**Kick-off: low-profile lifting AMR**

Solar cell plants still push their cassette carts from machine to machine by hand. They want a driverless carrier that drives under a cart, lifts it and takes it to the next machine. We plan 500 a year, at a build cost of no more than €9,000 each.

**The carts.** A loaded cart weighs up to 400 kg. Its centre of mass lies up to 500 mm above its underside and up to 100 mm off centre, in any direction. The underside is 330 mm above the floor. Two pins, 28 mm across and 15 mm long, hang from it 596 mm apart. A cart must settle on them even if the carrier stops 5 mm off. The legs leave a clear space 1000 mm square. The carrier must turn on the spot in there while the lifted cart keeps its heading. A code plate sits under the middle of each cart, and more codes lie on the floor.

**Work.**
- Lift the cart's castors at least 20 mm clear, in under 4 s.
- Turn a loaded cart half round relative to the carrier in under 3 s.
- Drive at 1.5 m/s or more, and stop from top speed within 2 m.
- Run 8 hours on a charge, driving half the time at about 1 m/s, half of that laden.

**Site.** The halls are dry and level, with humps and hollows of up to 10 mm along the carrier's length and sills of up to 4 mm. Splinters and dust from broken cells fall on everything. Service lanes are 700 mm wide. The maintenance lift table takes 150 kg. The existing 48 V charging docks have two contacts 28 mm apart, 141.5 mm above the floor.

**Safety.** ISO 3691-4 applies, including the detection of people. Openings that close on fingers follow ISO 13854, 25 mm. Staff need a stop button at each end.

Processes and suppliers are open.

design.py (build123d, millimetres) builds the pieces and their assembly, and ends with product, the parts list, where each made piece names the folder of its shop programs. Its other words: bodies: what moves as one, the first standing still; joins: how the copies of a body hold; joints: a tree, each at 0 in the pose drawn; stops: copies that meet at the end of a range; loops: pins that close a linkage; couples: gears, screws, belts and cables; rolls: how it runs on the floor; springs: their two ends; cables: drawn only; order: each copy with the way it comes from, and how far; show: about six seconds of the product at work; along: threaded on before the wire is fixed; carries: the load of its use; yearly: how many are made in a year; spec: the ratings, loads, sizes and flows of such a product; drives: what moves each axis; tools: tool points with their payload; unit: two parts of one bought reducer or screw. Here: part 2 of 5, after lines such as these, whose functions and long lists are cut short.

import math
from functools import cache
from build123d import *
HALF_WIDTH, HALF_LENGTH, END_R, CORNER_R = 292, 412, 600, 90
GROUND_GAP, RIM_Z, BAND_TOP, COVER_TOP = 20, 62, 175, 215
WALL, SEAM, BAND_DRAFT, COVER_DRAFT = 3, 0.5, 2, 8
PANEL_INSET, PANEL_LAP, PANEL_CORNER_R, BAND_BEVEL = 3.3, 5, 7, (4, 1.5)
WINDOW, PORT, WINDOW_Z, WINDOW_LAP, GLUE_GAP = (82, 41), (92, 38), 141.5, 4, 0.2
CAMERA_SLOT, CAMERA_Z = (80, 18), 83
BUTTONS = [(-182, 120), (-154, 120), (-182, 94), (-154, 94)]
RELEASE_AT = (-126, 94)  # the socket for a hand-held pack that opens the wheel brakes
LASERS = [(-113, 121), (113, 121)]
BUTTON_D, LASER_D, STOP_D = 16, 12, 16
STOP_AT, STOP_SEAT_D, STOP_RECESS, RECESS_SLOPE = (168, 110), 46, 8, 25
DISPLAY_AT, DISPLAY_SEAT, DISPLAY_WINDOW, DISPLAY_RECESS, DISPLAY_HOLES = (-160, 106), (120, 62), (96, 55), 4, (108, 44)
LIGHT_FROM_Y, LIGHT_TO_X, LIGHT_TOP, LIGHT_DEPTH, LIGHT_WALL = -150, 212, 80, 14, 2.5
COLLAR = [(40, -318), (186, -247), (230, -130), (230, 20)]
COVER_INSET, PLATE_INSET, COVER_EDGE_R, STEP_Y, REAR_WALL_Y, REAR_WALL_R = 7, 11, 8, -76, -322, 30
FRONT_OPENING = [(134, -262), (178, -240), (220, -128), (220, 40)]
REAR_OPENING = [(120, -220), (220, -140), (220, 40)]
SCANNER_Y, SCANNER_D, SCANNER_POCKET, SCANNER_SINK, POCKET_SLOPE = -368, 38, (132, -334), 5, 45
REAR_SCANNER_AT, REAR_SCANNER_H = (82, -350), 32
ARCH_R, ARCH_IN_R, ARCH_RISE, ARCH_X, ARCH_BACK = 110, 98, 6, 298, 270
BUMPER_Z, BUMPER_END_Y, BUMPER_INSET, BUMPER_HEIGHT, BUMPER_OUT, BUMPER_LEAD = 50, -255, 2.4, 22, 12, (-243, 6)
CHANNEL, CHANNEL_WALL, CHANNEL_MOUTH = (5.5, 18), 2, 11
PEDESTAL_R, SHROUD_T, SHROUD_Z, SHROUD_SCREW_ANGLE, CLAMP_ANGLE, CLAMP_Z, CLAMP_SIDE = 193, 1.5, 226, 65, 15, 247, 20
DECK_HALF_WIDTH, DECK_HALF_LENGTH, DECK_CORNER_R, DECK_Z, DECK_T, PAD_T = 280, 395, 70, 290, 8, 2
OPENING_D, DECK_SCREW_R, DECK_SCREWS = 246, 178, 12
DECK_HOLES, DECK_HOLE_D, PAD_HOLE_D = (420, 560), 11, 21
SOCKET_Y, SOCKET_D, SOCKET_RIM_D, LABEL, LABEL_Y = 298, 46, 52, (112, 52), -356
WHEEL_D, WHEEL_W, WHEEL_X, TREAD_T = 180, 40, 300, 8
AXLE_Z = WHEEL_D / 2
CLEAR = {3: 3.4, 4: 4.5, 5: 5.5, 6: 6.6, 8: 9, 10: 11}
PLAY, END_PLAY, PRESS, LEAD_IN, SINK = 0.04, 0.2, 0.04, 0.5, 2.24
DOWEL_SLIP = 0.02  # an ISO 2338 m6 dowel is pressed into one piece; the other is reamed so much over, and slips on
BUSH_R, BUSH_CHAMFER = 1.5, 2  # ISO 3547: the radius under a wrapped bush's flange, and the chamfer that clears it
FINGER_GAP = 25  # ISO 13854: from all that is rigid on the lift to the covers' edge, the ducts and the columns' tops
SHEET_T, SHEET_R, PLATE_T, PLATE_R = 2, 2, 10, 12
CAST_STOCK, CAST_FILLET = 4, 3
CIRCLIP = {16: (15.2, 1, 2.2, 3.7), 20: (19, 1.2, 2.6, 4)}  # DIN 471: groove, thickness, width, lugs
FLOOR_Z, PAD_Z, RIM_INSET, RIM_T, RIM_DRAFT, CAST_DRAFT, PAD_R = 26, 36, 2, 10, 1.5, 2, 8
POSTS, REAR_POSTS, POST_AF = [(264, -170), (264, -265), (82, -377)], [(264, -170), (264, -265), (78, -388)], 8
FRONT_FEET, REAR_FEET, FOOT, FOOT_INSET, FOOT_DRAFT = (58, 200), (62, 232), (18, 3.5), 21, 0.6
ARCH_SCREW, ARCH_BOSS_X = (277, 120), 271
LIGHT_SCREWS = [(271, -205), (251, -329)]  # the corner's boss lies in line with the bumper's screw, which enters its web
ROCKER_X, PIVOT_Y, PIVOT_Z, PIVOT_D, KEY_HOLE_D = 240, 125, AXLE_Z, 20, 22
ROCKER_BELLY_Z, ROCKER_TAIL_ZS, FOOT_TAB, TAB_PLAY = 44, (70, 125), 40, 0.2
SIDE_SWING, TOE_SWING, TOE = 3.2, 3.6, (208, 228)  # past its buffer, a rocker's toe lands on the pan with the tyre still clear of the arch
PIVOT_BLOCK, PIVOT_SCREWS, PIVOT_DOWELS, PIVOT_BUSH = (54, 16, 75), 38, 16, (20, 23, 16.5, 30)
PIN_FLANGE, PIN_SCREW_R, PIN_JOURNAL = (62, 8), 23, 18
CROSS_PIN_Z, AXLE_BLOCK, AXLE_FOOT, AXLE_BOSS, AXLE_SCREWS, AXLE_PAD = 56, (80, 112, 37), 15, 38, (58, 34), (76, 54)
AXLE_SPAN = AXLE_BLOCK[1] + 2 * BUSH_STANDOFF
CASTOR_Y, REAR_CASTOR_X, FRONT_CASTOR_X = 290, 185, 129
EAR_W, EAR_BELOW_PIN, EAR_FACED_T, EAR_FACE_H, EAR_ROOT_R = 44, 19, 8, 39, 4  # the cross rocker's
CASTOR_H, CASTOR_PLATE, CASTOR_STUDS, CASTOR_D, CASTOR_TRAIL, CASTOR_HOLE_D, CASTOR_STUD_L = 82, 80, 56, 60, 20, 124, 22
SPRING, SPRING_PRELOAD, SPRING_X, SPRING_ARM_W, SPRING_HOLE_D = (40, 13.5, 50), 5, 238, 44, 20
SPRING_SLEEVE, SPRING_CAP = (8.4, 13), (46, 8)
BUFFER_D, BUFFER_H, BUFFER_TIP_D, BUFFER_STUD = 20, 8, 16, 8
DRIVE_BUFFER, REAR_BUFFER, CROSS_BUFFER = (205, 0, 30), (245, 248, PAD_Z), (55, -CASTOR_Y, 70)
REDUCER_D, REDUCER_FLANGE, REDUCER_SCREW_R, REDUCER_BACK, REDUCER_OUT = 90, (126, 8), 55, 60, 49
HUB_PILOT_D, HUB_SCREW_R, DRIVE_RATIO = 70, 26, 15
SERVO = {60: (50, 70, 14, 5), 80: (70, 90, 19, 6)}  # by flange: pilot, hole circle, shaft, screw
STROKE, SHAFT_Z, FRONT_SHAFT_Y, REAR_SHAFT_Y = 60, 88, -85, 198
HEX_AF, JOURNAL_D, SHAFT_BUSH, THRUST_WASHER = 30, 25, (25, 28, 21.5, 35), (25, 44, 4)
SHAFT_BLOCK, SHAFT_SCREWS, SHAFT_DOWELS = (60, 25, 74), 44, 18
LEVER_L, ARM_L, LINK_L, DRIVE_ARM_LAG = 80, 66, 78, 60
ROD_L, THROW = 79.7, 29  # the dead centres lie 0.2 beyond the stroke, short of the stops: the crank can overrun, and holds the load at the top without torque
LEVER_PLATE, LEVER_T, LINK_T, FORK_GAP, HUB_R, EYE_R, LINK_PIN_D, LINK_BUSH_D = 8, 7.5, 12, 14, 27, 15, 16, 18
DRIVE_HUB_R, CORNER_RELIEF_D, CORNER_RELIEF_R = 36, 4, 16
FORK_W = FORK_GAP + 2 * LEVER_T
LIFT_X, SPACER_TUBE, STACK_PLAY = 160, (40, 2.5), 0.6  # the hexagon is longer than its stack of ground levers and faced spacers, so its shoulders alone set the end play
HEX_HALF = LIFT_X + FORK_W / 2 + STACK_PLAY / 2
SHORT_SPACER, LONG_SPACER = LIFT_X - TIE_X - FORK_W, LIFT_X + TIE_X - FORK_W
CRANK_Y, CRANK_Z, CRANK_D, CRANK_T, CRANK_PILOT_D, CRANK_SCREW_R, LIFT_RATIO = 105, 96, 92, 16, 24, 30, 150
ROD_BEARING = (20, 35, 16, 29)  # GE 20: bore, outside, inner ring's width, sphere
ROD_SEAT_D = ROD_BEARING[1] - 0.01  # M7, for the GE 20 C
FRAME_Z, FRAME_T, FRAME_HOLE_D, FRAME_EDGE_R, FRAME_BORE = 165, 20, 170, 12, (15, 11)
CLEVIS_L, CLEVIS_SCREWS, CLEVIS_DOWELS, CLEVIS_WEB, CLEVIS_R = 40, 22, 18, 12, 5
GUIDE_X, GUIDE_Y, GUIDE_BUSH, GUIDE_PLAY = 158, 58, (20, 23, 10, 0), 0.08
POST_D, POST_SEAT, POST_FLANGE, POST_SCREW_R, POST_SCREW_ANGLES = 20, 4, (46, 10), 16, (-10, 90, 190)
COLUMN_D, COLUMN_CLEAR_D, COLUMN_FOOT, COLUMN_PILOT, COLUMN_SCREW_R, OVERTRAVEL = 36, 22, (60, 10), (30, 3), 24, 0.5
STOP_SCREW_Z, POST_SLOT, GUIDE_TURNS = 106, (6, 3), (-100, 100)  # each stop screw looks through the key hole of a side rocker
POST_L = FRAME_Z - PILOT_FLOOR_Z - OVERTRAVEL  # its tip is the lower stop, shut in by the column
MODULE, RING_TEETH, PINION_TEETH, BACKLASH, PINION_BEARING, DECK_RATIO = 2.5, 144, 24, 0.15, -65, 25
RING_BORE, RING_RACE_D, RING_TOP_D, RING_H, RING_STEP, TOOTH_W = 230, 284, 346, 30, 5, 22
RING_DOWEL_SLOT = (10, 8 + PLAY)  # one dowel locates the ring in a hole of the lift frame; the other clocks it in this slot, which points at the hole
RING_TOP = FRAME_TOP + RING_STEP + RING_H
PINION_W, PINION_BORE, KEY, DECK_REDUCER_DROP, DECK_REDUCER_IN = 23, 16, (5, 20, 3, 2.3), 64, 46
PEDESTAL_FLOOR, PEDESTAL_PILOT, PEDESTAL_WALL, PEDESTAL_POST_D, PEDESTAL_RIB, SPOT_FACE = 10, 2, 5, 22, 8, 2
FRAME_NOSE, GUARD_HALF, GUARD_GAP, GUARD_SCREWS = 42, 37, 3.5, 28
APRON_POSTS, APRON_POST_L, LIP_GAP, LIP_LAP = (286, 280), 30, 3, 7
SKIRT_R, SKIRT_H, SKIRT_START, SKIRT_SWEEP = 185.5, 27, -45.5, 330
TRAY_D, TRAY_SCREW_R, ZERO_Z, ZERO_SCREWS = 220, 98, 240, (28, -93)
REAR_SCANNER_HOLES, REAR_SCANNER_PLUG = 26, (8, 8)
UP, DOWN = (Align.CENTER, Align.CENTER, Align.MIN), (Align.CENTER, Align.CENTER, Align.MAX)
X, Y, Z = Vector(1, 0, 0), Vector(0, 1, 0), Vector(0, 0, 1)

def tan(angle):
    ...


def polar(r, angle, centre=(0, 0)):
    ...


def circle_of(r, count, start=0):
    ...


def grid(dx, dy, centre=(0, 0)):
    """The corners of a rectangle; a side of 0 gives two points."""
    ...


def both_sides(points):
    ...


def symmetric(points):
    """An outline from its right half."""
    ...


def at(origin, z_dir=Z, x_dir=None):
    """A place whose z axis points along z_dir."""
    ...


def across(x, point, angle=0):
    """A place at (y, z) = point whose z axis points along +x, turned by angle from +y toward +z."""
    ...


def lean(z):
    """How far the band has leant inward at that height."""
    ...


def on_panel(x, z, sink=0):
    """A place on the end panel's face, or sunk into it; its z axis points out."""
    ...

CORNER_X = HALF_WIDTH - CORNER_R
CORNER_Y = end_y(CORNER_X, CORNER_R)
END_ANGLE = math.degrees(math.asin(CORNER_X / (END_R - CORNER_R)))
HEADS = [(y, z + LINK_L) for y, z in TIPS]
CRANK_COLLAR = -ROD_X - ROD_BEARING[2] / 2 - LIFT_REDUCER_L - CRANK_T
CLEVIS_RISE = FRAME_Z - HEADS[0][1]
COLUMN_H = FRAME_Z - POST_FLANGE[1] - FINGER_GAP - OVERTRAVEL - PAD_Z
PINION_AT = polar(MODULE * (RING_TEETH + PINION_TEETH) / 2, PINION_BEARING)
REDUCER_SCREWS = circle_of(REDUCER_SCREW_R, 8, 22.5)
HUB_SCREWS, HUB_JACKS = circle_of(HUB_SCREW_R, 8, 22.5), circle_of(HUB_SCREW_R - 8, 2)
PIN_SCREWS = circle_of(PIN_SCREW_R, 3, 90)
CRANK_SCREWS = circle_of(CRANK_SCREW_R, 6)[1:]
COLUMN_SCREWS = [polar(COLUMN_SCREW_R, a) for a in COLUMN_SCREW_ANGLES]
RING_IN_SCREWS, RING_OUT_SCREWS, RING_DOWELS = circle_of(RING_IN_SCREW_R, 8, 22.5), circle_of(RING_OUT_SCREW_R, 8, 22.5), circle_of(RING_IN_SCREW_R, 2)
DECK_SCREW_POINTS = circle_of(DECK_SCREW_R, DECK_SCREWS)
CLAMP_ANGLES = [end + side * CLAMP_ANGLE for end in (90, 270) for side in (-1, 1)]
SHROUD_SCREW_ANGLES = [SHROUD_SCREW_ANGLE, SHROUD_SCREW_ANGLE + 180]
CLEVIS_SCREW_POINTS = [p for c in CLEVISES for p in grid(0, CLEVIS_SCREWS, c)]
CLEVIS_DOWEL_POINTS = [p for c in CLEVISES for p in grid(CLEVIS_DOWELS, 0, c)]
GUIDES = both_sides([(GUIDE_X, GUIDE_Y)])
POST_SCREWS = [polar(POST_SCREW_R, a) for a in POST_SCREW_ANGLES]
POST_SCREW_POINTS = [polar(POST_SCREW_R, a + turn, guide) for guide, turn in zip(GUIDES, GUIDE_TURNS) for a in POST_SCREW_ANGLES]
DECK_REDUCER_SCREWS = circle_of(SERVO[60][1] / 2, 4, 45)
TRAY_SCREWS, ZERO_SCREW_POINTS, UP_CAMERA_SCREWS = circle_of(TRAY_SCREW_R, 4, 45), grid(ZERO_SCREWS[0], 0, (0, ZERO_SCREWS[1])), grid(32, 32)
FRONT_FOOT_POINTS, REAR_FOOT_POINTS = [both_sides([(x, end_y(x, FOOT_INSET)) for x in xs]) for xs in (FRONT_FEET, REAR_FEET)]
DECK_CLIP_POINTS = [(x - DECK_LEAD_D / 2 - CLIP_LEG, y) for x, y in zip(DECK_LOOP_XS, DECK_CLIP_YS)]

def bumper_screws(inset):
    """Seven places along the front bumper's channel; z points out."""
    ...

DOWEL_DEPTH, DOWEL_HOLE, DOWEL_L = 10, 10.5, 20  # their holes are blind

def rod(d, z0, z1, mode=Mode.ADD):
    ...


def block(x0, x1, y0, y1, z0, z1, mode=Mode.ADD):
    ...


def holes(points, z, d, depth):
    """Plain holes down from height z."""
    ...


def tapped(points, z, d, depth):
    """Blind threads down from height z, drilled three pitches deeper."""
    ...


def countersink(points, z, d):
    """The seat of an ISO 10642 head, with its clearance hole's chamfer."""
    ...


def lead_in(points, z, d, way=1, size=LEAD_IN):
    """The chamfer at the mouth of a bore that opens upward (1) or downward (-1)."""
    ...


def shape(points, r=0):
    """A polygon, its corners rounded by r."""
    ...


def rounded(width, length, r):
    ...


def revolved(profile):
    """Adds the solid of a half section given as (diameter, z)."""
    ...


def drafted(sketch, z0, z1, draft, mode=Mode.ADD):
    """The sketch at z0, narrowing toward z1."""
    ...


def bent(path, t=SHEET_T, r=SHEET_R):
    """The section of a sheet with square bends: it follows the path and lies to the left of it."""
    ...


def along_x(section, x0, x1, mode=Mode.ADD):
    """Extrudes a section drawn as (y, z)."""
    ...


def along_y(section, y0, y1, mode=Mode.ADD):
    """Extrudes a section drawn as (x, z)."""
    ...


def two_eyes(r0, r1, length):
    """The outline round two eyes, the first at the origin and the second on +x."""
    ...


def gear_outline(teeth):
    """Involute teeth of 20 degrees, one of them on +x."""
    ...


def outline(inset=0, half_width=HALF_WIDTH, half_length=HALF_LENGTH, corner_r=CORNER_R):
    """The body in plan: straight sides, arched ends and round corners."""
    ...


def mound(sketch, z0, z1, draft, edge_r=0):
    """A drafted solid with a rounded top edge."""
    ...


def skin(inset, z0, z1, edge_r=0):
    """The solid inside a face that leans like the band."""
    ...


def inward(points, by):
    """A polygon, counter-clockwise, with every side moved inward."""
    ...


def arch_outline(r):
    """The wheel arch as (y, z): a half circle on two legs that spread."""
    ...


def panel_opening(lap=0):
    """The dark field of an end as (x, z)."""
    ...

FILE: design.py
def recess(where, seat, corner_r, sink, wall=0):
    """A dish in an end panel with a flat seat; with wall, the back of it."""
    rise = sink + wall + 6
    grow = 2 * (rise * tan(RECESS_SLOPE) + wall * tan(45 - RECESS_SLOPE / 2))
    return on_panel(*where, sink) * mound(rounded(seat[0] + grow, seat[1] + grow, corner_r + grow / 2), rise - wall, -wall, RECESS_SLOPE)


def recesses(front, wall=0):
    stop = recess(STOP_AT, (STOP_SEAT_D, STOP_SEAT_D), STOP_SEAT_D / 2, STOP_RECESS, wall)
    return [stop] if front else [stop, recess(DISPLAY_AT, DISPLAY_SEAT, 3, DISPLAY_RECESS, wall)]


@cache
def panel_outside(front):
    with BuildPart() as body:
        add(skin(PANEL_INSET, RIM_Z - 30, BAND_TOP))
        block(-400, 400, -310, 500, 0, 300, Mode.SUBTRACT)
        add(recesses(front), mode=Mode.SUBTRACT)
    return body.part


def panel_holes(front):
    """The holes that are drilled square to the face: place, diameter."""
    stop = [(on_panel(*STOP_AT, STOP_RECESS), STOP_D + 0.5)]
    if front:
        return stop + [(on_panel(*p), BUTTON_D + 0.5) for p in [*BUTTONS, RELEASE_AT]] + [(on_panel(*p), LASER_D + 0.3) for p in LASERS]
    return stop + [(on_panel(*DISPLAY_AT, DISPLAY_RECESS) * Pos(p), CLEAR[3]) for p in grid(*DISPLAY_HOLES)]


@cache
def panel_moulding(front):
    with BuildPart() as room:
        add(skin(PANEL_INSET + WALL, RIM_Z - 40, COVER_TOP))
        add(recesses(front, WALL), mode=Mode.SUBTRACT)
        for x, y in FRONT_FOOT_POINTS if front else REAR_FOOT_POINTS:  # slotted feet
            foot = mound(rounded(FOOT[0], FOOT[1] + 2 * 15 * tan(FOOT_DRAFT), 1), -30, 6, FOOT_DRAFT)
            add(at((x, y, RIM_Z + FOOT[1] / 2), Y, X) * foot, mode=Mode.SUBTRACT)
    with BuildPart() as piece:
        add(panel_outside(front))
        add(room.part, mode=Mode.SUBTRACT)
        along_y(shape(symmetric(panel_opening(PANEL_LAP)), 5), -450, -300, Mode.INTERSECT)
        block(-400, 400, -450, -300, 0, RIM_Z, Mode.SUBTRACT)
        for x, y in FRONT_FOOT_POINTS if front else REAR_FOOT_POINTS:
            extrude(Pos(x, y + 5, RIM_Z) * rounded(CLEAR[4], 10 + CLEAR[4], CLEAR[4] / 2), FOOT[1], mode=Mode.SUBTRACT)
        if front:
            for side in (-1, 1):
                block(side * (LIGHT_TO_X - SEAM), side * 400, -450, -300, 0, LIGHT_TOP + SEAM, Mode.SUBTRACT)
            along_y(Pos(0, CAMERA_Z) * rounded(*CAMERA_SLOT, CAMERA_SLOT[1] / 2), -450, -380, Mode.SUBTRACT)
        else:
            seat = on_panel(*DISPLAY_AT, DISPLAY_RECESS)
            extrude(Pos(0, -1) * seat * rounded(*DISPLAY_WINDOW, 2), 8, dir=Y, mode=Mode.SUBTRACT)
    return piece.part


def panel(front):
    with BuildPart() as piece:
        add(panel_moulding(front))
        for place, d in panel_holes(front):
            with Locations(place):
                holes([(0, 0)], 1, d, WALL + 2)
    return piece.part


@cache
def make_front_panel():
    return panel(True)


@cache
def make_rear_panel():
    return panel(False)


@cache
def window_face():
    with BuildPart() as body:
        add(skin(SEAM, WINDOW_Z - 40, WINDOW_Z + 40))
        along_y(Pos(0, WINDOW_Z) * rounded(WINDOW[0] - SEAM, WINDOW[1] - SEAM, 4), -450, -380, Mode.INTERSECT)
        add(skin(WALL + GLUE_GAP, WINDOW_Z - 40, WINDOW_Z + 40))
        block(-60, 60, -450, -395, WINDOW_Z - 40, WINDOW_Z + 40, Mode.INTERSECT)
    return body.part


@cache
def make_window():
    with BuildPart() as pane:
        add(window_face())
        add(skin(WALL + GLUE_GAP + 1.5, WINDOW_Z - 45, WINDOW_Z + 45), mode=Mode.SUBTRACT)
        along_y(Pos(0, WINDOW_Z) * rounded(WINDOW[0] + 2 * WINDOW_LAP, WINDOW[1] + 2 * WINDOW_LAP, 6), -450, -380, Mode.INTERSECT)  # glued behind the band
    return pane.part


def cover_mounds(front, wall=0):
    """The raised parts of a top cover; with wall, the room under them."""
    z0 = BAND_TOP - 10 * bool(wall)
    inset = wall / math.cos(math.radians(COVER_DRAFT)) + (z0 - BAND_TOP) * tan(COVER_DRAFT)
    if front:
        half = HALF_WIDTH - COVER_INSET
        plans = [shape(inward(symmetric(half_plan), inset), 20 - inset) for half_plan in (COLLAR, [(half, STEP_Y), (half, 60)])]
    else:
        with BuildSketch() as plan:
            add(outline(COVER_INSET + inset))
            with Locations((0, REAR_WALL_Y + inset)):
                Rectangle(2 * HALF_WIDTH, HALF_LENGTH, align=(Align.CENTER, Align.MAX), mode=Mode.SUBTRACT)
            fillet(plan.vertices().group_by(Axis.Y)[0], REAR_WALL_R - inset)
        plans = [plan.sketch]
    return [mound(plan, z0, COVER_TOP - wall, COVER_DRAFT, COVER_EDGE_R - wall) for plan in plans]


def scanner_pocket(wall=0):
    """The sunk field round the scanner; with wall, its underside."""
    width, back = SCANNER_POCKET
    return mound(Pos(0, back - 50) * rounded(width + 2 * wall, 100 + 2 * wall, 8 + wall), BAND_TOP + WALL - wall, BAND_TOP + WALL - SCANNER_SINK - wall, POCKET_SLOPE)


def wells(wall=0):
    """Screw wells of the rear cover; with wall, their outside."""
    return [mound(Pos(p) * rounded(d := 13 + 2 * wall, d, d / 2), COVER_TOP - wall, BAND_TOP + WALL * (not wall), 1) for p in both_sides(REAR_POSTS) if p[1] > REAR_WALL_Y]


def cover_end():
    return along_x(shape([(-SEAM + 1, RIM_Z + 50), (-SEAM - 1, COVER_TOP + 10), (500, COVER_TOP + 10), (500, RIM_Z + 50)]), -400, 400, Mode.SUBTRACT)


@cache
def cover_outside(front):
    with BuildPart() as body:
        add(cover_mounds(front))
        drafted(outline(PLATE_INSET), BAND_TOP, BAND_TOP + WALL, 20)
        if front:
            with BuildPart(mode=Mode.PRIVATE) as tongue:
                add(scanner_pocket(WALL))
                drafted(outline(lean(BAND_TOP)), BAND_TOP - SCANNER_SINK, BAND_TOP + WALL, 30, Mode.INTERSECT)
            add(tongue.part)
            add(scanner_pocket(), mode=Mode.SUBTRACT)
        else:
            add(wells(), mode=Mode.SUBTRACT)
        countersink(both_sides(POSTS if front else REAR_POSTS), BAND_TOP + WALL, 4)
        cover_end()
    return body.part


def cover(front):
    with BuildPart() as room:
        add(cover_mounds(front, WALL))
        if not front:
            add(wells(2), mode=Mode.SUBTRACT)
    with BuildPart() as piece:
        add(cover_outside(front))
        add(room.part, mode=Mode.SUBTRACT)
        drafted(shape(symmetric(FRONT_OPENING if front else REAR_OPENING), 15), COVER_TOP - 2 * WALL, COVER_TOP + 1, BAND_DRAFT, Mode.SUBTRACT)
        for side in (-1, 1):
            along_x(arch_outline(ARCH_R + SEAM), *sorted((side * (ARCH_BACK - 2), side * 400)), Mode.SUBTRACT)
        holes(both_sides(POSTS if front else REAR_POSTS), BAND_TOP + WALL, CLEAR[4], WALL)
        if front:
            holes([(0, SCANNER_Y)], BAND_TOP, SCANNER_D + 3, 10)
        else:
            holes(grid(REAR_SCANNER_HOLES, 0, REAR_SCANNER_AT), BAND_TOP + WALL, CLEAR[3], WALL)
            holes([REAR_SCANNER_AT], BAND_TOP + WALL, REAR_SCANNER_PLUG[0] + 5, WALL)
    return piece.part


@cache
def make_front_cover():
    return cover(True)


@cache
def make_rear_cover():
    return cover(False)


def arch_mound(wall=0):
    plane = Plane.YZ.offset(ARCH_BACK)
    return plane.location * mound(arch_outline(ARCH_R - wall), 0, ARCH_X - ARCH_BACK - wall, 1, 4 - wall)


@cache
def make_wheel_arch():
    with BuildPart() as arch:
        add(arch_mound())
        for side in (-1, 1):  # slotted feet
            add(across(ARCH_BACK, (side * (ARCH_SCREW[1] - 1), RIM_Z + WALL / 2)) * mound(rounded(FOOT[0] + 2, WALL, 0.5), 0, ARCH_SCREW[0] + 8 - ARCH_BACK, FOOT_DRAFT))
            extrude(Pos(ARCH_SCREW[0] - 5, side * ARCH_SCREW[1], RIM_Z) * rounded(10 + CLEAR[4], CLEAR[4], CLEAR[4] / 2), WALL, mode=Mode.SUBTRACT)
        add(arch_mound(WALL), mode=Mode.SUBTRACT)
        along_x(Pos(0, ARCH_RISE) * arch_outline(ARCH_IN_R), ARCH_BACK, ARCH_X, Mode.SUBTRACT)
        block(ARCH_BACK, ARCH_X, -200, 200, 0, RIM_Z, Mode.SUBTRACT)
    return arch.part


def light_span(margin=0):
    """The part of the front corner that a light strip takes."""
    return mound(shape([(LIGHT_TO_X + margin, LIGHT_FROM_Y - margin), (LIGHT_TO_X + margin, -450), (400, -450), (400, LIGHT_FROM_Y - margin)]), RIM_Z, LIGHT_TOP + 5, 1)


def light_inside(inset, z0):
    """The solid inside a face of the light strip that leans outward."""
    return mound(outline(inset - (LIGHT_TOP + 1 - RIM_Z) * tan(1)), LIGHT_TOP + 1, z0, 1)


@cache
def make_left_light():
    """A trough: its outer wall is the lens, its inner wall carries the LED tape."""
    with BuildPart() as trough:
        add(mound(outline(LIGHT_WALL - SEAM - (LIGHT_TOP - RIM_Z) * tan(1) + 0.6), LIGHT_TOP + 1, RIM_Z + LIGHT_WALL, 1))
        add(mound(outline(LIGHT_DEPTH - LIGHT_WALL - 0.6), RIM_Z, LIGHT_TOP + 2, 1), mode=Mode.SUBTRACT)
    with BuildPart() as light:
        drafted(outline(-SEAM), RIM_Z, LIGHT_TOP, 1)
        add(light_inside(LIGHT_DEPTH, RIM_Z), mode=Mode.SUBTRACT)
        add(light_span(), mode=Mode.INTERSECT)
        for p in LIGHT_SCREWS:  # ears
            drafted(Pos(p) * rounded(17, 17, 8.5), RIM_Z, RIM_Z + LIGHT_WALL, 2)
        add(trough.part, mode=Mode.SUBTRACT)
        holes(LIGHT_SCREWS, RIM_Z + LIGHT_WALL, CLEAR[3], LIGHT_WALL)
    return light.part


@cache
def make_right_light():
    with BuildPart() as light:
        add(make_left_light())
        mirror(about=Plane.YZ, mode=Mode.REPLACE)
    return light.part


@cache
def make_left_led_tape():
    seat = LIGHT_DEPTH - LIGHT_WALL - 0.6
    with BuildPart() as tape:
        add(mound(outline(seat - 2), RIM_Z, LIGHT_TOP, 1))
        add(mound(outline(seat), RIM_Z, LIGHT_TOP + 2, 1), mode=Mode.SUBTRACT)
        block(LIGHT_TO_X + 3, 400, -450, LIGHT_FROM_Y - 3, RIM_Z + 5, RIM_Z + 15, Mode.INTERSECT)
    return tape.part


@cache
def make_right_led_tape():
    with BuildPart() as tape:
        add(make_left_led_tape())
        mirror(about=Plane.YZ, mode=Mode.REPLACE)
    return tape.part

# ---------------------------------------------------------------- Bumpers
CHANNEL_SECTION = [(0, CHANNEL[1] / 2), (CHANNEL[0], CHANNEL[1] / 2), (CHANNEL[0], CHANNEL_MOUTH / 2), (CHANNEL[0] - 1.5, CHANNEL_MOUTH / 2), (CHANNEL[0] - 1.5, CHANNEL[1] / 2 - 1.5), (CHANNEL_WALL, CHANNEL[1] / 2 - 1.5)]


def round_the_end(half_section):
    """Adds a section, given as (out, up) for its upper half, swept along the bumper's line."""
    section = shape([*half_section, *[(u, -v) for u, v in reversed(half_section)]])
    side = lambda s, y: Plane((s * (HALF_WIDTH - BUMPER_INSET), y, BUMPER_Z), x_dir=X * s, z_dir=Y * -s) * section
    for s in (-1, 1):
        extrude(side(s, BUMPER_END_Y), BUMPER_END_Y - CORNER_Y, dir=-Y)
        revolve(side(s, CORNER_Y), Axis((s * CORNER_X, CORNER_Y, 0), Z * -s), 90 - END_ANGLE)
    middle = Plane((0, BUMPER_INSET - HALF_LENGTH, BUMPER_Z), x_dir=-Y, z_dir=-X) * section
    for s in (-1, 1):
        revolve(middle, Axis((0, END_R - HALF_LENGTH, 0), Z * s), END_ANGLE)


@cache
def make_bumper_channel():
    with BuildPart() as channel:
        round_the_end(CHANNEL_SECTION)
        with Locations(*bumper_screws(BUMPER_INSET - CHANNEL_WALL)):
            holes([(0, 0)], 0, CLEAR[3], CHANNEL_WALL + 1)
            countersink([(0, 0)], 0, 3)
    return channel.part


@cache
def make_bumper():
    """A ribbed rubber safety edge whose foot slides into the channel."""
    back, top, foot, neck = CHANNEL[0] + 0.1, BUMPER_HEIGHT / 2, CHANNEL[1] / 2 - 1.6, CHANNEL_MOUTH / 2 - 0.1
    ribs = [(BUMPER_OUT - 2, top), (BUMPER_OUT, top - 2), (BUMPER_OUT, 5.5), (BUMPER_OUT - 2, 4.5), (BUMPER_OUT - 2, 3), (BUMPER_OUT, 2)]
    with BuildPart() as bumper:
        round_the_end([(CHANNEL_WALL + 0.1, foot), (CHANNEL[0] - 1.6, foot), (CHANNEL[0] - 1.6, neck), (back, neck), (back, top), *ribs])
    return bumper.part


# ---------------------------------------------------------------- Rockers and wheels
ROCKER_PIVOT = (PIVOT_Y, PIVOT_Z - AXLE_Z)
ROCKER_KEY_HOLE = (GUIDE_Y + (ROCKER_X + PLATE_T / 2 - GUIDE_X) * tan(GUIDE_TURNS[1] - 90), STOP_SCREW_Z - AXLE_Z)
ROCKER_PIN_POINTS = [polar(PIN_SCREW_R, a, ROCKER_PIVOT) for a in (90, 210, 330)]
CROSS_STUDS = [p for x in (-FRONT_CASTOR_X, FRONT_CASTOR_X) for p in grid(CASTOR_STUDS, CASTOR_STUDS, (x, 0))]


@cache
def make_side_rocker():
    """Lies flat with the wheel's axis at the origin. It keeps its depth from the pivot to the foot, whose tab it takes in a slot."""
    ring, back, buffer, belly = REDUCER_FLANGE[0] / 2 + 1, CASTOR_Y + CASTOR_PLATE / 2, REAR_BUFFER[1], ROCKER_BELLY_Z - AXLE_Z
    under, over = [z - AXLE_Z for z in ROCKER_TAIL_ZS]
    stop = REAR_BUFFER[2] + BUFFER_H + (buffer + BUFFER_TIP_D / 2 - PIVOT_Y) * tan(SIDE_SWING) - AXLE_Z
    toe = [(y, PAD_Z + (y - PIVOT_Y) * tan(TOE_SWING) - AXLE_Z) for y in TOE]
    steps, tail = [(TOE[0] - 12, belly), *toe, (buffer - 11, stop), (buffer + 12, stop)], [(back, under), (back, over), (buffer, ring - 10)]
    with BuildPart() as rocker:
        with BuildSketch() as web:
            add(shape([(0, belly), *steps, *tail, (0, ring)]))
            for corners, r in ((steps, 4), (tail, 10)):
                fillet([web.vertices().sort_by_distance(Vector(p))[0] for p in corners], r)
            Circle(ring)
            fillet(web.vertices().sort_by_distance(Vector(ring, belly))[0], 20)
            Circle(REDUCER_D / 2, mode=Mode.SUBTRACT)
            with Locations(ROCKER_KEY_HOLE):
                Circle(KEY_HOLE_D / 2, mode=Mode.SUBTRACT)
            with Locations((CASTOR_Y, CASTOR_H + PLATE_T / 2 - AXLE_Z)):
                Rectangle(FOOT_TAB + TAB_PLAY, PLATE_T + TAB_PLAY, mode=Mode.SUBTRACT)
        extrude(amount=PLATE_T)
        holes(REDUCER_SCREWS, PLATE_T, 8, PLATE_T)
        holes([ROCKER_PIVOT], PLATE_T, PIVOT_D, PLATE_T)
        holes(ROCKER_PIN_POINTS, PLATE_T, 6, PLATE_T)
        for z, way in ((PLATE_T, 1), (0, -1)):
            lead_in([(0, 0)], z, REDUCER_D, way)
    return rocker.part


@cache
def make_rocker_foot():
    """Carries a rear castor about the origin. Its tab locates it in the rocker, and a 7 mm MAG fillet runs along it above and below."""
    web, half = ROCKER_X - REAR_CASTOR_X, CASTOR_PLATE / 2
    with BuildPart() as foot:
        with BuildSketch() as plan:
            add(shape([(-half, -half), (web, -half), (web, half), (-half, half)]))
            fillet(plan.vertices().group_by(Axis.X)[0], 10)
            with Locations((web, 0)):
                Rectangle(2 * PLATE_T, FOOT_TAB)
        extrude(amount=PLATE_T)
        holes(grid(CASTOR_STUDS, CASTOR_STUDS), PLATE_T, CLEAR[8], PLATE_T)
    return foot.part


EAR_OUTSIDE, EAR_STOCK, EAR_TIP = AXLE_SPAN / 2 + EAR_FACED_T, (PLATE_T - EAR_FACED_T) / 2, CROSS_PIN_Z - CASTOR_H - EAR_BELOW_PIN


def cross_rocker_blank():
    """A bar over both front castors, with an arm for the springs at each end and two ears bent down. The bends lie outside the bar, which keeps its whole width."""
    out = EAR_OUTSIDE + EAR_STOCK
    with BuildPart() as blank:
        with BuildSketch() as bar:
            RectangleRounded(2 * FRONT_CASTOR_X + CASTOR_PLATE, CASTOR_PLATE, 10)
            Rectangle(EAR_W, 2 * (out - PLATE_T - PLATE_R))
            fillet(bar.vertices().sort_by_distance(Vector())[:4], EAR_ROOT_R)
            SlotCenterToCenter(2 * SPRING_X, SPRING_ARM_W)
            fillet([bar.vertices().sort_by_distance(Vector(p))[0] for p in grid(2 * FRONT_CASTOR_X + CASTOR_PLATE, SPRING_ARM_W)], 7)
        extrude(amount=PLATE_T)
        holes(grid(2 * SPRING_X, 0), PLATE_T, SPRING_HOLE_D, PLATE_T)
        along_x(bent([(out, EAR_TIP), (out, PLATE_T), (-out, PLATE_T), (-out, EAR_TIP)], PLATE_T, PLATE_R), -EAR_W / 2, EAR_W / 2)
        holes(CROSS_STUDS, PLATE_T, CLEAR[8], PLATE_T)
    return blank.part


@cache
def make_cross_rocker():
    """Its ears are faced inside and outside after bending."""
    with BuildPart() as rocker:
        add(cross_rocker_blank())
        block(-EAR_W, EAR_W, -AXLE_SPAN / 2, AXLE_SPAN / 2, EAR_TIP, EAR_TIP + EAR_FACE_H, Mode.SUBTRACT)
        for side in (-1, 1):
            block(-EAR_W, EAR_W, side * EAR_OUTSIDE, side * AXLE_SPAN, EAR_TIP, 0, Mode.SUBTRACT)
        with Locations(at((0, EAR_OUTSIDE, CROSS_PIN_Z - CASTOR_H), Y)):
            holes([(0, 0)], 0, PIVOT_D, 2 * EAR_OUTSIDE)
    return rocker.part


@cache
def make_spring_cap():
    with BuildPart() as cap:
        rod(SPRING_CAP[0], 0, SPRING_CAP[1])
        holes([(0, 0)], SPRING_CAP[1], CLEAR[8], SPRING_CAP[1])
    return cap.part


def pillow_block(size, axis_z, bore, screws, dowels):
    """Takes a flanged bush from +y; screws and dowels are pitch and diameter."""
    length, width, height = size
    with BuildPart() as body:
        Box(length, width, height, align=UP)
        holes(grid(screws[0], 0), height, CLEAR[screws[1]], height)
        holes(grid(dowels[0], 0), DOWEL_DEPTH + 3, dowels[1] + DOWEL_SLIP, DOWEL_DEPTH + 3)
        with Locations(at((0, width / 2, axis_z - PAD_Z), Y)):
            holes([(0, 0)], 0, bore, width)
            lead_in([(0, 0)], 0, bore, 1, BUSH_CHAMFER)
    return body.part


PIVOT_PILLOW = (PIVOT_BLOCK, PIVOT_Z, PIVOT_BUSH[1], (PIVOT_SCREWS, 8), (PIVOT_DOWELS, 8))
SHAFT_PILLOW = (SHAFT_BLOCK, SHAFT_Z, SHAFT_BUSH[1], (SHAFT_SCREWS, 8), (SHAFT_DOWELS, 6))


@cache
def make_pivot_block():
    return pillow_block(*PIVOT_PILLOW)


@cache
def make_axle_block():
    length, width, height = AXLE_BLOCK
    with BuildPart() as body:
        Box(length, width, AXLE_FOOT, align=UP)
        Box(AXLE_BOSS, width, height, align=UP)
        holes(grid(*AXLE_SCREWS), AXLE_FOOT, CLEAR[10], AXLE_FOOT)
        holes(grid(AXLE_SCREWS[0], 0), AXLE_FOOT, 8 + DOWEL_SLIP, AXLE_FOOT)
        with Locations(at((0, width / 2, CROSS_PIN_Z - PAD_Z), Y)):
            holes([(0, 0)], 0, PIVOT_BUSH[1], width)
            lead_in([(0, 0)], 0, PIVOT_BUSH[1], 1, BUSH_CHAMFER)
            lead_in([(0, 0)], -width, PIVOT_BUSH[1], -1, BUSH_CHAMFER)
    return body.part


def grooved_end(d, z):
    """The end of a pin as (diameter, z): a circlip's groove that starts at z, and a lead-in."""
    groove, thick = CIRCLIP[d][:2]
    end = z + thick + 0.1 + 1.6
    return [(d - PLAY, z), (groove, z), (groove, z + thick + 0.1), (d - PLAY, z + thick + 0.1), (d - PLAY, end - LEAD_IN), (d - PLAY - 2 * LEAD_IN, end), (0, end)]


def plain_pin(d, grip):
    half = grooved_end(d, grip / 2)
    return [*[(w, -z) for w, z in reversed(half)], *half]


def journal(root, tip):
    """A journal of a rocker's pin as (diameter, z), from the flange to its end."""
    way, d = math.copysign(LEAD_IN, tip - root), PIVOT_D - PLAY
    return [(PIN_FLANGE[0], root), (d, root), (d, tip - way), (d - 2 * LEAD_IN, tip), (0, tip)]


ROCKER_PIN = [*reversed(journal(-PIN_FLANGE[1], -PIN_FLANGE[1] - PIN_JOURNAL)), *journal(0, PLATE_T + PIN_JOURNAL)]
CROSS_GRIP, LINK_GRIP, CRANK_GRIP = 2 * EAR_OUTSIDE + END_PLAY, FORK_W + END_PLAY, CRANK_COLLAR + ROD_BEARING[2] + END_PLAY / 2
CROSS_PIN, LINK_PIN = plain_pin(PIVOT_D, CROSS_GRIP), plain_pin(LINK_PIN_D, LINK_GRIP)


@cache
def make_rocker_pin():
    with BuildPart() as pin:
        revolved(ROCKER_PIN)
        holes(PIN_SCREWS, 0, CLEAR[6], PIN_FLANGE[1])
        with Locations(*[at((*p, -PIN_FLANGE[1]), -Z) for p in PIN_SCREWS]):
            countersink([(0, 0)], 0, 6)
    return pin.part


@cache
def make_cross_pin():
    with BuildPart() as pin:
        revolved(CROSS_PIN)
    return pin.part


HUB_D, HUB_FACE = WHEEL_D - 2 * TREAD_T, WHEEL_X - 1 - ROCKER_X - REDUCER_OUT
HUB_BACK = WHEEL_X - WHEEL_W - ROCKER_X - REDUCER_OUT
HUB_RECESS, HUB_RIM_D, HUB_SINK = 2, HUB_D - 12, (9.5, 5.5)
TREAD_KEY, TREAD_KEY_ZS = (1.5, 5), (-22, -8)  # grooves that lock the tread on
WHEEL_HUB = [(0, 0), (HUB_PILOT_D, 0), (HUB_PILOT_D, LEAD_IN - HUB_RECESS), (HUB_PILOT_D + 2 * LEAD_IN, -HUB_RECESS), (HUB_RIM_D, -HUB_RECESS), (HUB_RIM_D, HUB_BACK), (HUB_D, HUB_BACK), (HUB_D, HUB_FACE - 1), (HUB_D - 2, HUB_FACE), (0, HUB_FACE)]


def tread_keys(mode):
    depth, width = TREAD_KEY
    for z in TREAD_KEY_ZS:
        revolve(Plane.XZ * shape([(HUB_D / 2 - depth, z), (HUB_D / 2 + 1, z), (HUB_D / 2 + 1, z + width), (HUB_D / 2 - depth, z + width)]), Axis.Z, mode=mode)


@cache
def make_wheel_hub():
    """A closed dish; z = 0 lies on the reducer's flange."""
    with BuildPart() as hub:
        revolved(WHEEL_HUB)
        tread_keys(Mode.SUBTRACT)
        holes(HUB_SCREWS, HUB_FACE, CLEAR[5], HUB_FACE)
        holes(HUB_SCREWS, HUB_FACE, *HUB_SINK)
        holes(HUB_JACKS, HUB_FACE, 6, HUB_FACE)  # jacking holes
    return hub.part


@cache
def make_tread():
    with BuildPart() as tread:
        rod(WHEEL_D, HUB_BACK, HUB_FACE - 1)
        fillet(tread.edges().filter_by(GeomType.CIRCLE), 3)
        rod(HUB_D, HUB_BACK, HUB_FACE, Mode.SUBTRACT)
        tread_keys(Mode.ADD)
    return tread.part


# ---------------------------------------------------------------- Lift
def hexagon(across_flats, turn=0):
    return shape(circle_of(across_flats / math.sqrt(3), 6, turn))


JOURNAL_END = HEX_HALF + THRUST_WASHER[2] + SHAFT_BUSH[2] + 3
HEX_PLAY = 0.04  # broached, on bright bar drawn to h9
CORNER_RELIEFS = circle_of(CORNER_RELIEF_R, 6)


@cache
def make_lift_shaft():
    with BuildPart() as shaft:
        extrude(hexagon(HEX_AF), HEX_HALF, both=True)
        rod(JOURNAL_D - PLAY, -JOURNAL_END, JOURNAL_END)
        chamfer([e for e in shaft.edges().filter_by(GeomType.CIRCLE) if abs(e.center().Z) > JOURNAL_END - 1], 1)
    return shaft.part


def lever(length, eye_r, turn, hub_r=HUB_R):
    with BuildPart() as plate:
        extrude(two_eyes(hub_r, eye_r, length), LEVER_T)
        extrude(hexagon(HEX_AF + HEX_PLAY, turn), LEVER_T, mode=Mode.SUBTRACT)
        holes([(length, 0)], LEVER_T, LINK_PIN_D, LEVER_T)
    return plate.part


@cache
def make_lever():
    return lever(LEVER_L, EYE_R + 1, 0)


@cache
def make_drive_lever():
    """The pair carries the torque of both shafts: its hub is larger, and the corners of its hexagon are drilled out."""
    with BuildPart() as plate:
        add(lever(LEVER_L, EYE_R + 1, 0, DRIVE_HUB_R))
        holes(CORNER_RELIEFS, LEVER_T, CORNER_RELIEF_D, LEVER_T)
    return plate.part


@cache
def make_tie_arm():
    return lever(ARM_L, EYE_R - 0.5, 30)


def spacer(length, size=SPACER_TUBE):
    with BuildPart() as tube:
        rod(size[0], 0, length)
        rod(size[0] - 2 * size[1], 0, length, Mode.SUBTRACT)
    return tube.part


@cache
def make_fork_spacer():
    return spacer(FORK_GAP)


@cache
def make_short_spacer():
    return spacer(SHORT_SPACER)


@cache
def make_long_spacer():
    return spacer(LONG_SPACER)


@cache
def make_lift_link():
    with BuildPart() as link:
        extrude(two_eyes(EYE_R, EYE_R, LINK_L), LINK_T)
        holes([(0, 0), (LINK_L, 0)], LINK_T, LINK_BUSH_D, LINK_T)
    return link.part


TIE_L = REAR_SHAFT_Y - FRONT_SHAFT_Y


@cache
def make_tie_rod():
    with BuildPart() as tie:
        with BuildSketch() as flat:
            with Locations((0, 0), (TIE_L, 0)):
                Circle(EYE_R - 0.5)
            Rectangle(TIE_L, 16, align=(Align.MIN, Align.CENTER))
            fillet([v for v in flat.vertices() if abs(abs(v.Y) - 8) < 0.1], 12)
        extrude(amount=LINK_T)
        holes([(0, 0), (TIE_L, 0)], LINK_T, LINK_BUSH_D, LINK_T)
    return tie.part


@cache
def make_connecting_rod():
    with BuildPart() as link:
        extrude(two_eyes(ROD_BEARING[1] / 2 + 8, EYE_R, ROD_L), LINK_T)
        holes([(0, 0)], LINK_T, ROD_SEAT_D, LINK_T)
        holes([(ROD_L, 0)], LINK_T, LINK_BUSH_D, LINK_T)
        lead_in([(0, 0)], LINK_T, ROD_SEAT_D)
    return link.part


@cache
def make_link_pin():
    with BuildPart() as pin:
        revolved(LINK_PIN)
    return pin.part


CRANK_SINK, CRANK_PIN_D, CRANK_PIN_HEAD, CRANK_HEAD_SEAT, CRANK_TUBE = (14, 8.5), ROD_BEARING[0], (24, 2.8), (26, 3), (25, 2)
CRANK_DISC = [(CRANK_PILOT_D + 2 * LEAD_IN, 0), (CRANK_D, 0), (CRANK_D, CRANK_T - 1), (CRANK_D - 2, CRANK_T), (CRANK_PILOT_D, CRANK_T), (CRANK_PILOT_D, LEAD_IN)]
CRANK_PIN_SEAT = CRANK_HEAD_SEAT[1] - CRANK_T
CRANK_PIN_PROFILE = [
    (0, CRANK_PIN_SEAT - CRANK_PIN_HEAD[1]), (CRANK_PIN_HEAD[0], CRANK_PIN_SEAT - CRANK_PIN_HEAD[1]), (CRANK_PIN_HEAD[0], CRANK_PIN_SEAT),
    (CRANK_PIN_D + PRESS, CRANK_PIN_SEAT), (CRANK_PIN_D + PRESS, 0), (CRANK_PIN_D - PLAY, 1), *grooved_end(CRANK_PIN_D, CRANK_GRIP),
]  # fmt: skip


@cache
def make_crank():
    with BuildPart() as crank:
        revolved(CRANK_DISC)
        holes([(THROW, 0)], CRANK_T, CRANK_PIN_D, CRANK_T)
        holes([(THROW, 0)], CRANK_HEAD_SEAT[1], *CRANK_HEAD_SEAT)
        lead_in([(THROW, 0)], CRANK_HEAD_SEAT[1], CRANK_PIN_D, -1)
        lead_in([(THROW, 0)], 0, CRANK_HEAD_SEAT[0], -1)
        holes(CRANK_SCREWS, CRANK_T, CLEAR[8], CRANK_T)
        holes(CRANK_SCREWS, CRANK_T, *CRANK_SINK)
    return crank.part


@cache
def make_crank_pin():
    """Pressed in from behind; the reducer's flange shuts its head in."""
    with BuildPart() as pin:
        revolved(CRANK_PIN_PROFILE)
    return pin.part


@cache
def make_crank_spacer():
    return spacer(CRANK_COLLAR, CRANK_TUBE)


@cache
def make_shaft_block():
    return pillow_block(*SHAFT_PILLOW)


CLEVIS_H, CLEVIS_DOWEL_L = CLEVIS_RISE + EYE_R + 1, 16


@cache
def make_clevis():
    """Hangs from z = 0, the underside of the lift frame."""
    with BuildPart() as clevis:
        extrude(rounded(FORK_W, CLEVIS_L, CLEVIS_R), -CLEVIS_H)
        block(-FORK_GAP / 2, FORK_GAP / 2, -CLEVIS_L, CLEVIS_L, -CLEVIS_WEB, -CLEVIS_H, Mode.SUBTRACT)
        holes(grid(0, CLEVIS_SCREWS), 0, 8, CLEVIS_WEB)
        holes(grid(CLEVIS_DOWELS, 0), 0, 6, CLEVIS_DOWEL_L / 2 + LEAD_IN)
        with Locations(at((FORK_W / 2, 0, -CLEVIS_RISE), X)):
            holes([(0, 0)], 0, LINK_PIN_D, FORK_W)
            lead_in([(0, 0)], 0, LINK_PIN_D)
    return clevis.part


GUIDE_POST = [
    (0, -POST_L), (POST_D - 2, -POST_L), (POST_D - GUIDE_PLAY, 2 - POST_L), (POST_D - GUIDE_PLAY, -POST_FLANGE[1]), (POST_FLANGE[0], -POST_FLANGE[1]), (POST_FLANGE[0], 0),
    (POST_D - PLAY, 0), (POST_D - PLAY, POST_SEAT - 2 * LEAD_IN), (POST_D - PLAY - 2 * LEAD_IN, POST_SEAT - LEAD_IN), (0, POST_SEAT - LEAD_IN),
]  # fmt: skip
SLOT_TOP = STOP_SCREW_Z - FRAME_Z
SLOT_L = STROKE + OVERTRAVEL - (POST_SLOT[0] - 5) / 2


@cache
def make_guide_post():
    """Hangs from z = 0. Its flange's three screws fit one way only, with the slot toward the stop screw; the slot's end would meet that just past the crank's upper dead centre."""
    with BuildPart() as post:
        revolved(GUIDE_POST)
        holes(POST_SCREWS, 0, 6, POST_FLANGE[1])
        along_y(Pos(0, SLOT_TOP - SLOT_L / 2) * rounded(POST_SLOT[0], SLOT_L + POST_SLOT[0], POST_SLOT[0] / 2), -POST_D, POST_SLOT[1] - POST_D / 2, Mode.SUBTRACT)
    return post.part


COLUMN_SEAT = GUIDE_BUSH[2]
GUIDE_COLUMN = [
    (COLUMN_CLEAR_D, -COLUMN_PILOT[1]), (COLUMN_PILOT[0] - PLAY - 1, -COLUMN_PILOT[1]), (COLUMN_PILOT[0] - PLAY, LEAD_IN - COLUMN_PILOT[1]), (COLUMN_PILOT[0] - PLAY, 0), (COLUMN_FOOT[0], 0), COLUMN_FOOT,
    (COLUMN_D, COLUMN_FOOT[1]), (COLUMN_D, COLUMN_H - 1), (COLUMN_D - 2, COLUMN_H), (GUIDE_BUSH[1] + 2 * LEAD_IN, COLUMN_H), (GUIDE_BUSH[1], COLUMN_H - LEAD_IN), (GUIDE_BUSH[1], COLUMN_H - COLUMN_SEAT), (COLUMN_CLEAR_D, COLUMN_H - COLUMN_SEAT),
]  # fmt: skip


@cache
def make_guide_column():
    with BuildPart() as column:
        revolved(GUIDE_COLUMN)
        holes(COLUMN_SCREWS, COLUMN_FOOT[1], CLEAR[6], COLUMN_FOOT[1])
        with Locations(at((0, -COLUMN_D / 2, STOP_SCREW_Z - PAD_Z), -Y)):
            holes([(0, 0)], 0, 5, COLUMN_D / 2)
    return column.part


DECK_REDUCER_POINTS = [(PINION_AT[0] + x, PINION_AT[1] + y) for x, y in DECK_REDUCER_SCREWS]
NOSE_Y = PINION_AT[1] - FRAME_NOSE
GUARD_HOLES = [at((x, y, FRAME_T / 2), -Y) for x, y in grid(GUARD_SCREWS, 0, (PINION_AT[0], NOSE_Y))]
FRAME_SINKS = {8: FRAME_BORE, 6: (11, 7)}


def frame_outline():
    side, front, rear, px = LIFT_X + 16, HEADS[0][0] - CLEVIS_L / 2 - 2, HEADS[1][0] + CLEVIS_L / 2 + 2, PINION_AT[0]
    return shape([(-side, front), (-side + 45, front), (-80, -rear), (px - 70, -rear), (px - FRAME_NOSE, NOSE_Y), (px + FRAME_NOSE, NOSE_Y), (px + 48, front), (side, front), (side, rear), (-side, rear)], FRAME_EDGE_R)


def ring_dowel_slot():
    return Pos(RING_DOWELS[1]) * rounded(*RING_DOWEL_SLOT, RING_DOWEL_SLOT[1] / 2)


@cache
def make_lift_frame():
    with BuildPart() as frame:
        extrude(frame_outline(), FRAME_T)
        holes([(0, 0)], FRAME_T, FRAME_HOLE_D, FRAME_T)
        holes([PINION_AT], FRAME_T, SERVO[60][0], FRAME_T)
        holes(RING_IN_SCREWS, FRAME_T, 8, FRAME_T)
        holes(RING_DOWELS[:1], FRAME_T, 8 + DOWEL_SLIP, DOWEL_HOLE)
        extrude(Pos(0, 0, FRAME_T) * ring_dowel_slot(), -DOWEL_HOLE, mode=Mode.SUBTRACT)
        holes(TRAY_SCREWS + grid(*APRON_POSTS) + DECK_CLIP_POINTS[1:], FRAME_T, 4, FRAME_T)
        holes(ZERO_SCREW_POINTS, FRAME_T, 5, FRAME_T)
        for points, d in ((CLEVIS_SCREW_POINTS, 8), (DECK_REDUCER_POINTS + POST_SCREW_POINTS, 6)):
            holes(points, FRAME_T, CLEAR[d], FRAME_T)
            holes(points, FRAME_T, *FRAME_SINKS[d])
        holes(GUIDES, POST_SEAT, POST_D, POST_SEAT)
        holes(CLEVIS_DOWEL_POINTS, DOWEL_HOLE, 6 + DOWEL_SLIP, DOWEL_HOLE)
        lead_in(GUIDES, 0, POST_D, -1)
        lead_in([PINION_AT], 0, SERVO[60][0], -1)
        with Locations(*GUARD_HOLES):
            tapped([(0, 0)], 0, 4, 8)
    return frame.part


# ---------------------------------------------------------------- Turntable, pedestal and deck
@cache
def make_pinion():
    with BuildPart() as pinion:
        extrude(gear_outline(PINION_TEETH), PINION_W)
        rod(PINION_BORE, 0, PINION_W, Mode.SUBTRACT)
        block(0, PINION_BORE / 2 + KEY[3], -KEY[0] / 2, KEY[0] / 2, 0, PINION_W, Mode.SUBTRACT)
        lead_in([(0, 0)], PINION_W, PINION_BORE)
        lead_in([(0, 0)], 0, PINION_BORE, -1)
    return pinion.part


@cache
def make_pinion_guard():
    """Closes the mesh in between frame and apron. It lies on its front; y = 0 is level with the frame's top, and its legs reach to the ring's teeth."""
    keep_out, half = MODULE * (RING_TEETH / 2 + 1) + GUARD_GAP, GUARD_HALF + SHEET_T
    long, short = [SHEET_T - NOSE_Y - math.sqrt(keep_out**2 - (PINION_AT[0] + x) ** 2) for x in (GUARD_HALF, -half)]
    with BuildPart() as guard:
        along_y(bent([(-half, long), (-half, 0), (half, 0), (half, short)]), 1, APRON_POST_L - PAD_T - 1)
        extrude(Pos(0, -FRAME_T / 4) * rounded(GUARD_SCREWS + 20, FRAME_T + 6, 3), SHEET_T)
        holes(grid(GUARD_SCREWS, 0, (0, -FRAME_T / 2)), SHEET_T, CLEAR[4], SHEET_T)
    return guard.part


END_WASHER_D = 24


@cache
def make_end_washer():
    with BuildPart() as washer:
        rod(END_WASHER_D, 0, SHEET_T)
        holes([(0, 0)], SHEET_T, CLEAR[5], SHEET_T)
    return washer.part

def cover_opening(inset):
    """The opening that both covers leave round the pedestal."""
    rim = [*FRONT_OPENING[:-1], *[(x, -y) for x, y in reversed(REAR_OPENING[:-1])]]
    return shape(inward(symmetric(rim), inset), 15)


def rolled(r, t, height, start, sweep):
    """Adds a strip that is rolled about z."""
    revolve(Rot(0, 0, start) * Plane.XZ.location * shape([(r, 0), (r + t, 0), (r + t, height), (r, height)]), Axis.Z, sweep)


@cache
def make_apron_lip():
    """Soft rubber, glued under the apron's rim: it closes the finger gap against dust, and folds away from a finger."""
    with BuildPart() as lip:
        extrude(cover_opening(LIP_GAP), PAD_T)
        extrude(cover_opening(FINGER_GAP + LIP_LAP), PAD_T, mode=Mode.SUBTRACT)
    return lip.part


@cache
def make_apron_skirt():
    """Hangs from the apron, and shuts the ring's teeth in from one leg of the pinion guard round to the other."""
    with BuildPart() as skirt:
        rolled(SKIRT_R, SHROUD_T, SKIRT_H, SKIRT_START, SKIRT_SWEEP)
    return skirt.part


@cache
def make_apron():
    """Lies round the pedestal, over the ring's teeth and the pinion, and rises with the lift."""
    with BuildPart() as apron:
        extrude(cover_opening(FINGER_GAP + SEAM), SHROUD_T)
        holes([(0, 0)], SHROUD_T, RING_TOP_D + 6, SHROUD_T)
        holes([PINION_AT], SHROUD_T, END_WASHER_D + 4, SHROUD_T)
        holes(grid(*APRON_POSTS), SHROUD_T, CLEAR[4], SHROUD_T)
    return apron.part


PEDESTAL_H, CLAMP_BOSS_H, PEDESTAL_THREAD, PEDESTAL_DRAFT = DECK_Z - RING_TOP, CLAMP_Z - RING_TOP + 9, 22, 1.5
SHROUD_H = DECK_Z - 1 - SHROUD_Z  # the pedestal's rim shows below it


def pedestal_casting():
    """A floor, the wall of the opening and twelve ribbed posts, with stock on underside, rim and top; z = 0 lies on the slewing ring."""
    under, top, rim = -PEDESTAL_PILOT - CAST_STOCK, PEDESTAL_H + CAST_STOCK, PEDESTAL_R + CAST_STOCK
    flare = lambda z: 2 * (PEDESTAL_H - z) * tan(PEDESTAL_DRAFT)
    wall, root = OPENING_D + 2 * PEDESTAL_WALL, flare(PEDESTAL_FLOOR)
    post = mound(Pos(DECK_SCREW_R, 0) * rounded(d := PEDESTAL_POST_D + root, d, d / 2), PEDESTAL_FLOOR, top, PEDESTAL_DRAFT)
    rib = mound(Pos((DECK_SCREW_R + wall / 2) / 2, 0) * rounded(DECK_SCREW_R - wall / 2 + 8, PEDESTAL_RIB + root, 2), PEDESTAL_FLOOR, top - 1, PEDESTAL_DRAFT)
    boss = mound(Pos(rim - 11.5, 0) * rounded(22, 12, 2), PEDESTAL_FLOOR, CLAMP_BOSS_H, PEDESTAL_DRAFT)
    with BuildPart() as pedestal:
        revolved([(OPENING_D - flare(under), under), (2 * rim + 2, under), (2 * rim + 1, PEDESTAL_FLOOR), (wall + root, PEDESTAL_FLOOR), (wall + flare(top), top), (OPENING_D - flare(top), top)])
        add([Rot(0, 0, 360 * k / DECK_SCREWS) * s for k in range(DECK_SCREWS) for s in (post, rib)])
        fillet([e for e in pedestal.edges() if abs((e @ 0).Z - PEDESTAL_FLOOR) + abs((e @ 1).Z - PEDESTAL_FLOOR) < 0.01 and e.length < 2 * rim], CAST_FILLET)
        add([Rot(0, 0, a) * boss for a in CLAMP_ANGLES + SHROUD_SCREW_ANGLES])
    return pedestal.part


def radial(r, angle, z, way=1):
    return at((*polar(r, angle), z), polar(way, angle), polar(1, angle + 90))


ZERO_TARGET = (OPENING_D / 2 - (DECK_Z - ZERO_Z) * tan(PEDESTAL_DRAFT), 270)


@cache
def make_pedestal():
    with BuildPart() as pedestal:
        add(pedestal_casting())
        rod(2 * PEDESTAL_R, -PEDESTAL_PILOT, PEDESTAL_H, Mode.INTERSECT)
        rod(RING_TOP_D + END_PLAY, 0, -PEDESTAL_PILOT, Mode.SUBTRACT)
        holes(RING_OUT_SCREWS, PEDESTAL_FLOOR, CLEAR[8], PEDESTAL_FLOOR)
        holes(RING_OUT_SCREWS, PEDESTAL_FLOOR + CAST_FILLET, 18, CAST_FILLET + SPOT_FACE)
        tapped(DECK_SCREW_POINTS, PEDESTAL_H, 8, PEDESTAL_THREAD)
        with Locations(*[radial(PEDESTAL_R, a, CLAMP_Z - RING_TOP) for a in CLAMP_ANGLES + SHROUD_SCREW_ANGLES]):
            holes([(0, 0)], 0, 5, 21)
        with Locations(radial(ZERO_TARGET[0] - 1, ZERO_TARGET[1], ZERO_Z - RING_TOP, -1)):
            tapped([(0, 0)], 0, 5, 12)
    return pedestal.part


SHROUD_GAP = 0.15  # degrees at each end
SHROUD_HOLES = (CLAMP_ANGLE - 90, SHROUD_SCREW_ANGLE, 90 - CLAMP_ANGLE)


@cache
def make_shroud():
    with BuildPart() as shroud:
        rolled(PEDESTAL_R, SHROUD_T, SHROUD_H, SHROUD_GAP - 90, 180 - 2 * SHROUD_GAP)
        with Locations(*[radial(PEDESTAL_R + SHROUD_T + 1, a, CLAMP_Z - SHROUD_Z) for a in SHROUD_HOLES]):
            holes([(0, 0)], 0, CLEAR[6], SHROUD_T + 2)
    return shroud.part


@cache
def make_clamp_plate():
    with BuildPart() as plate:
        extrude(rounded(CLAMP_SIDE, CLAMP_SIDE, 1.5), SHEET_T)
        holes([(0, 0)], SHEET_T, CLEAR[5], SHEET_T)
    return plate.part


SOCKETS, DECK_HOLE_POINTS = grid(0, 2 * SOCKET_Y), grid(*DECK_HOLES)


def deck_outline(inset=0):
    return outline(inset, DECK_HALF_WIDTH, DECK_HALF_LENGTH, DECK_CORNER_R)


@cache
def make_deck():
    with BuildPart() as deck:
        extrude(deck_outline(), DECK_T)
        holes([(0, 0)], DECK_T, OPENING_D, DECK_T)
        holes(SOCKETS, DECK_T, SOCKET_D, DECK_T)
        holes(DECK_HOLE_POINTS, DECK_T, DECK_HOLE_D, DECK_T)
        holes(DECK_SCREW_POINTS, DECK_T, CLEAR[8], DECK_T)
        countersink(DECK_SCREW_POINTS, DECK_T, 8)
        lead_in(SOCKETS, DECK_T, SOCKET_D)
    return deck.part


@cache
def make_pad():
    with BuildPart() as pad:
        with BuildSketch():
            add(deck_outline(1))
            Circle(OPENING_D / 2 + 1, mode=Mode.SUBTRACT)
            with Locations(*DECK_SCREW_POINTS, *DECK_HOLE_POINTS):
                Circle(PAD_HOLE_D / 2, mode=Mode.SUBTRACT)
            with Locations(*SOCKETS):
                Circle(SOCKET_RIM_D / 2 + 1, mode=Mode.SUBTRACT)
            with Locations((0, LABEL_Y)):
                RectangleRounded(*LABEL, 3, mode=Mode.SUBTRACT)
        extrude(amount=PAD_T)
    return pad.part


SOCKET_DEPTH, SOCKET_RIM_T, SOCKET_CONE = 26, 1.5, (42, 24, 20)
SOCKET = [
    (0, -SOCKET_DEPTH), (SOCKET_D - 3, -SOCKET_DEPTH), (SOCKET_D - 1, 1 - SOCKET_DEPTH), (SOCKET_D - 1, -DECK_T - 2), (SOCKET_D + 2 * PRESS, -DECK_T), (SOCKET_D + 2 * PRESS, 0), (SOCKET_RIM_D, 0), (SOCKET_RIM_D, SOCKET_RIM_T),
    (SOCKET_CONE[0], SOCKET_RIM_T), (SOCKET_CONE[1], SOCKET_RIM_T - SOCKET_CONE[2]), (0, SOCKET_RIM_T - SOCKET_CONE[2]),
]  # fmt: skip


@cache
def make_socket():
    """A cone that centres a pin of the cart."""
    with BuildPart() as socket:
        revolved(SOCKET)
    return socket.part


# ---------------------------------------------------------------- Brackets, trays and boards
STANDOFF_D, CLINCH_D, GROMMET = 4.2, 5.4, (8, 14, 17)  # the grommet's bore, groove and outside
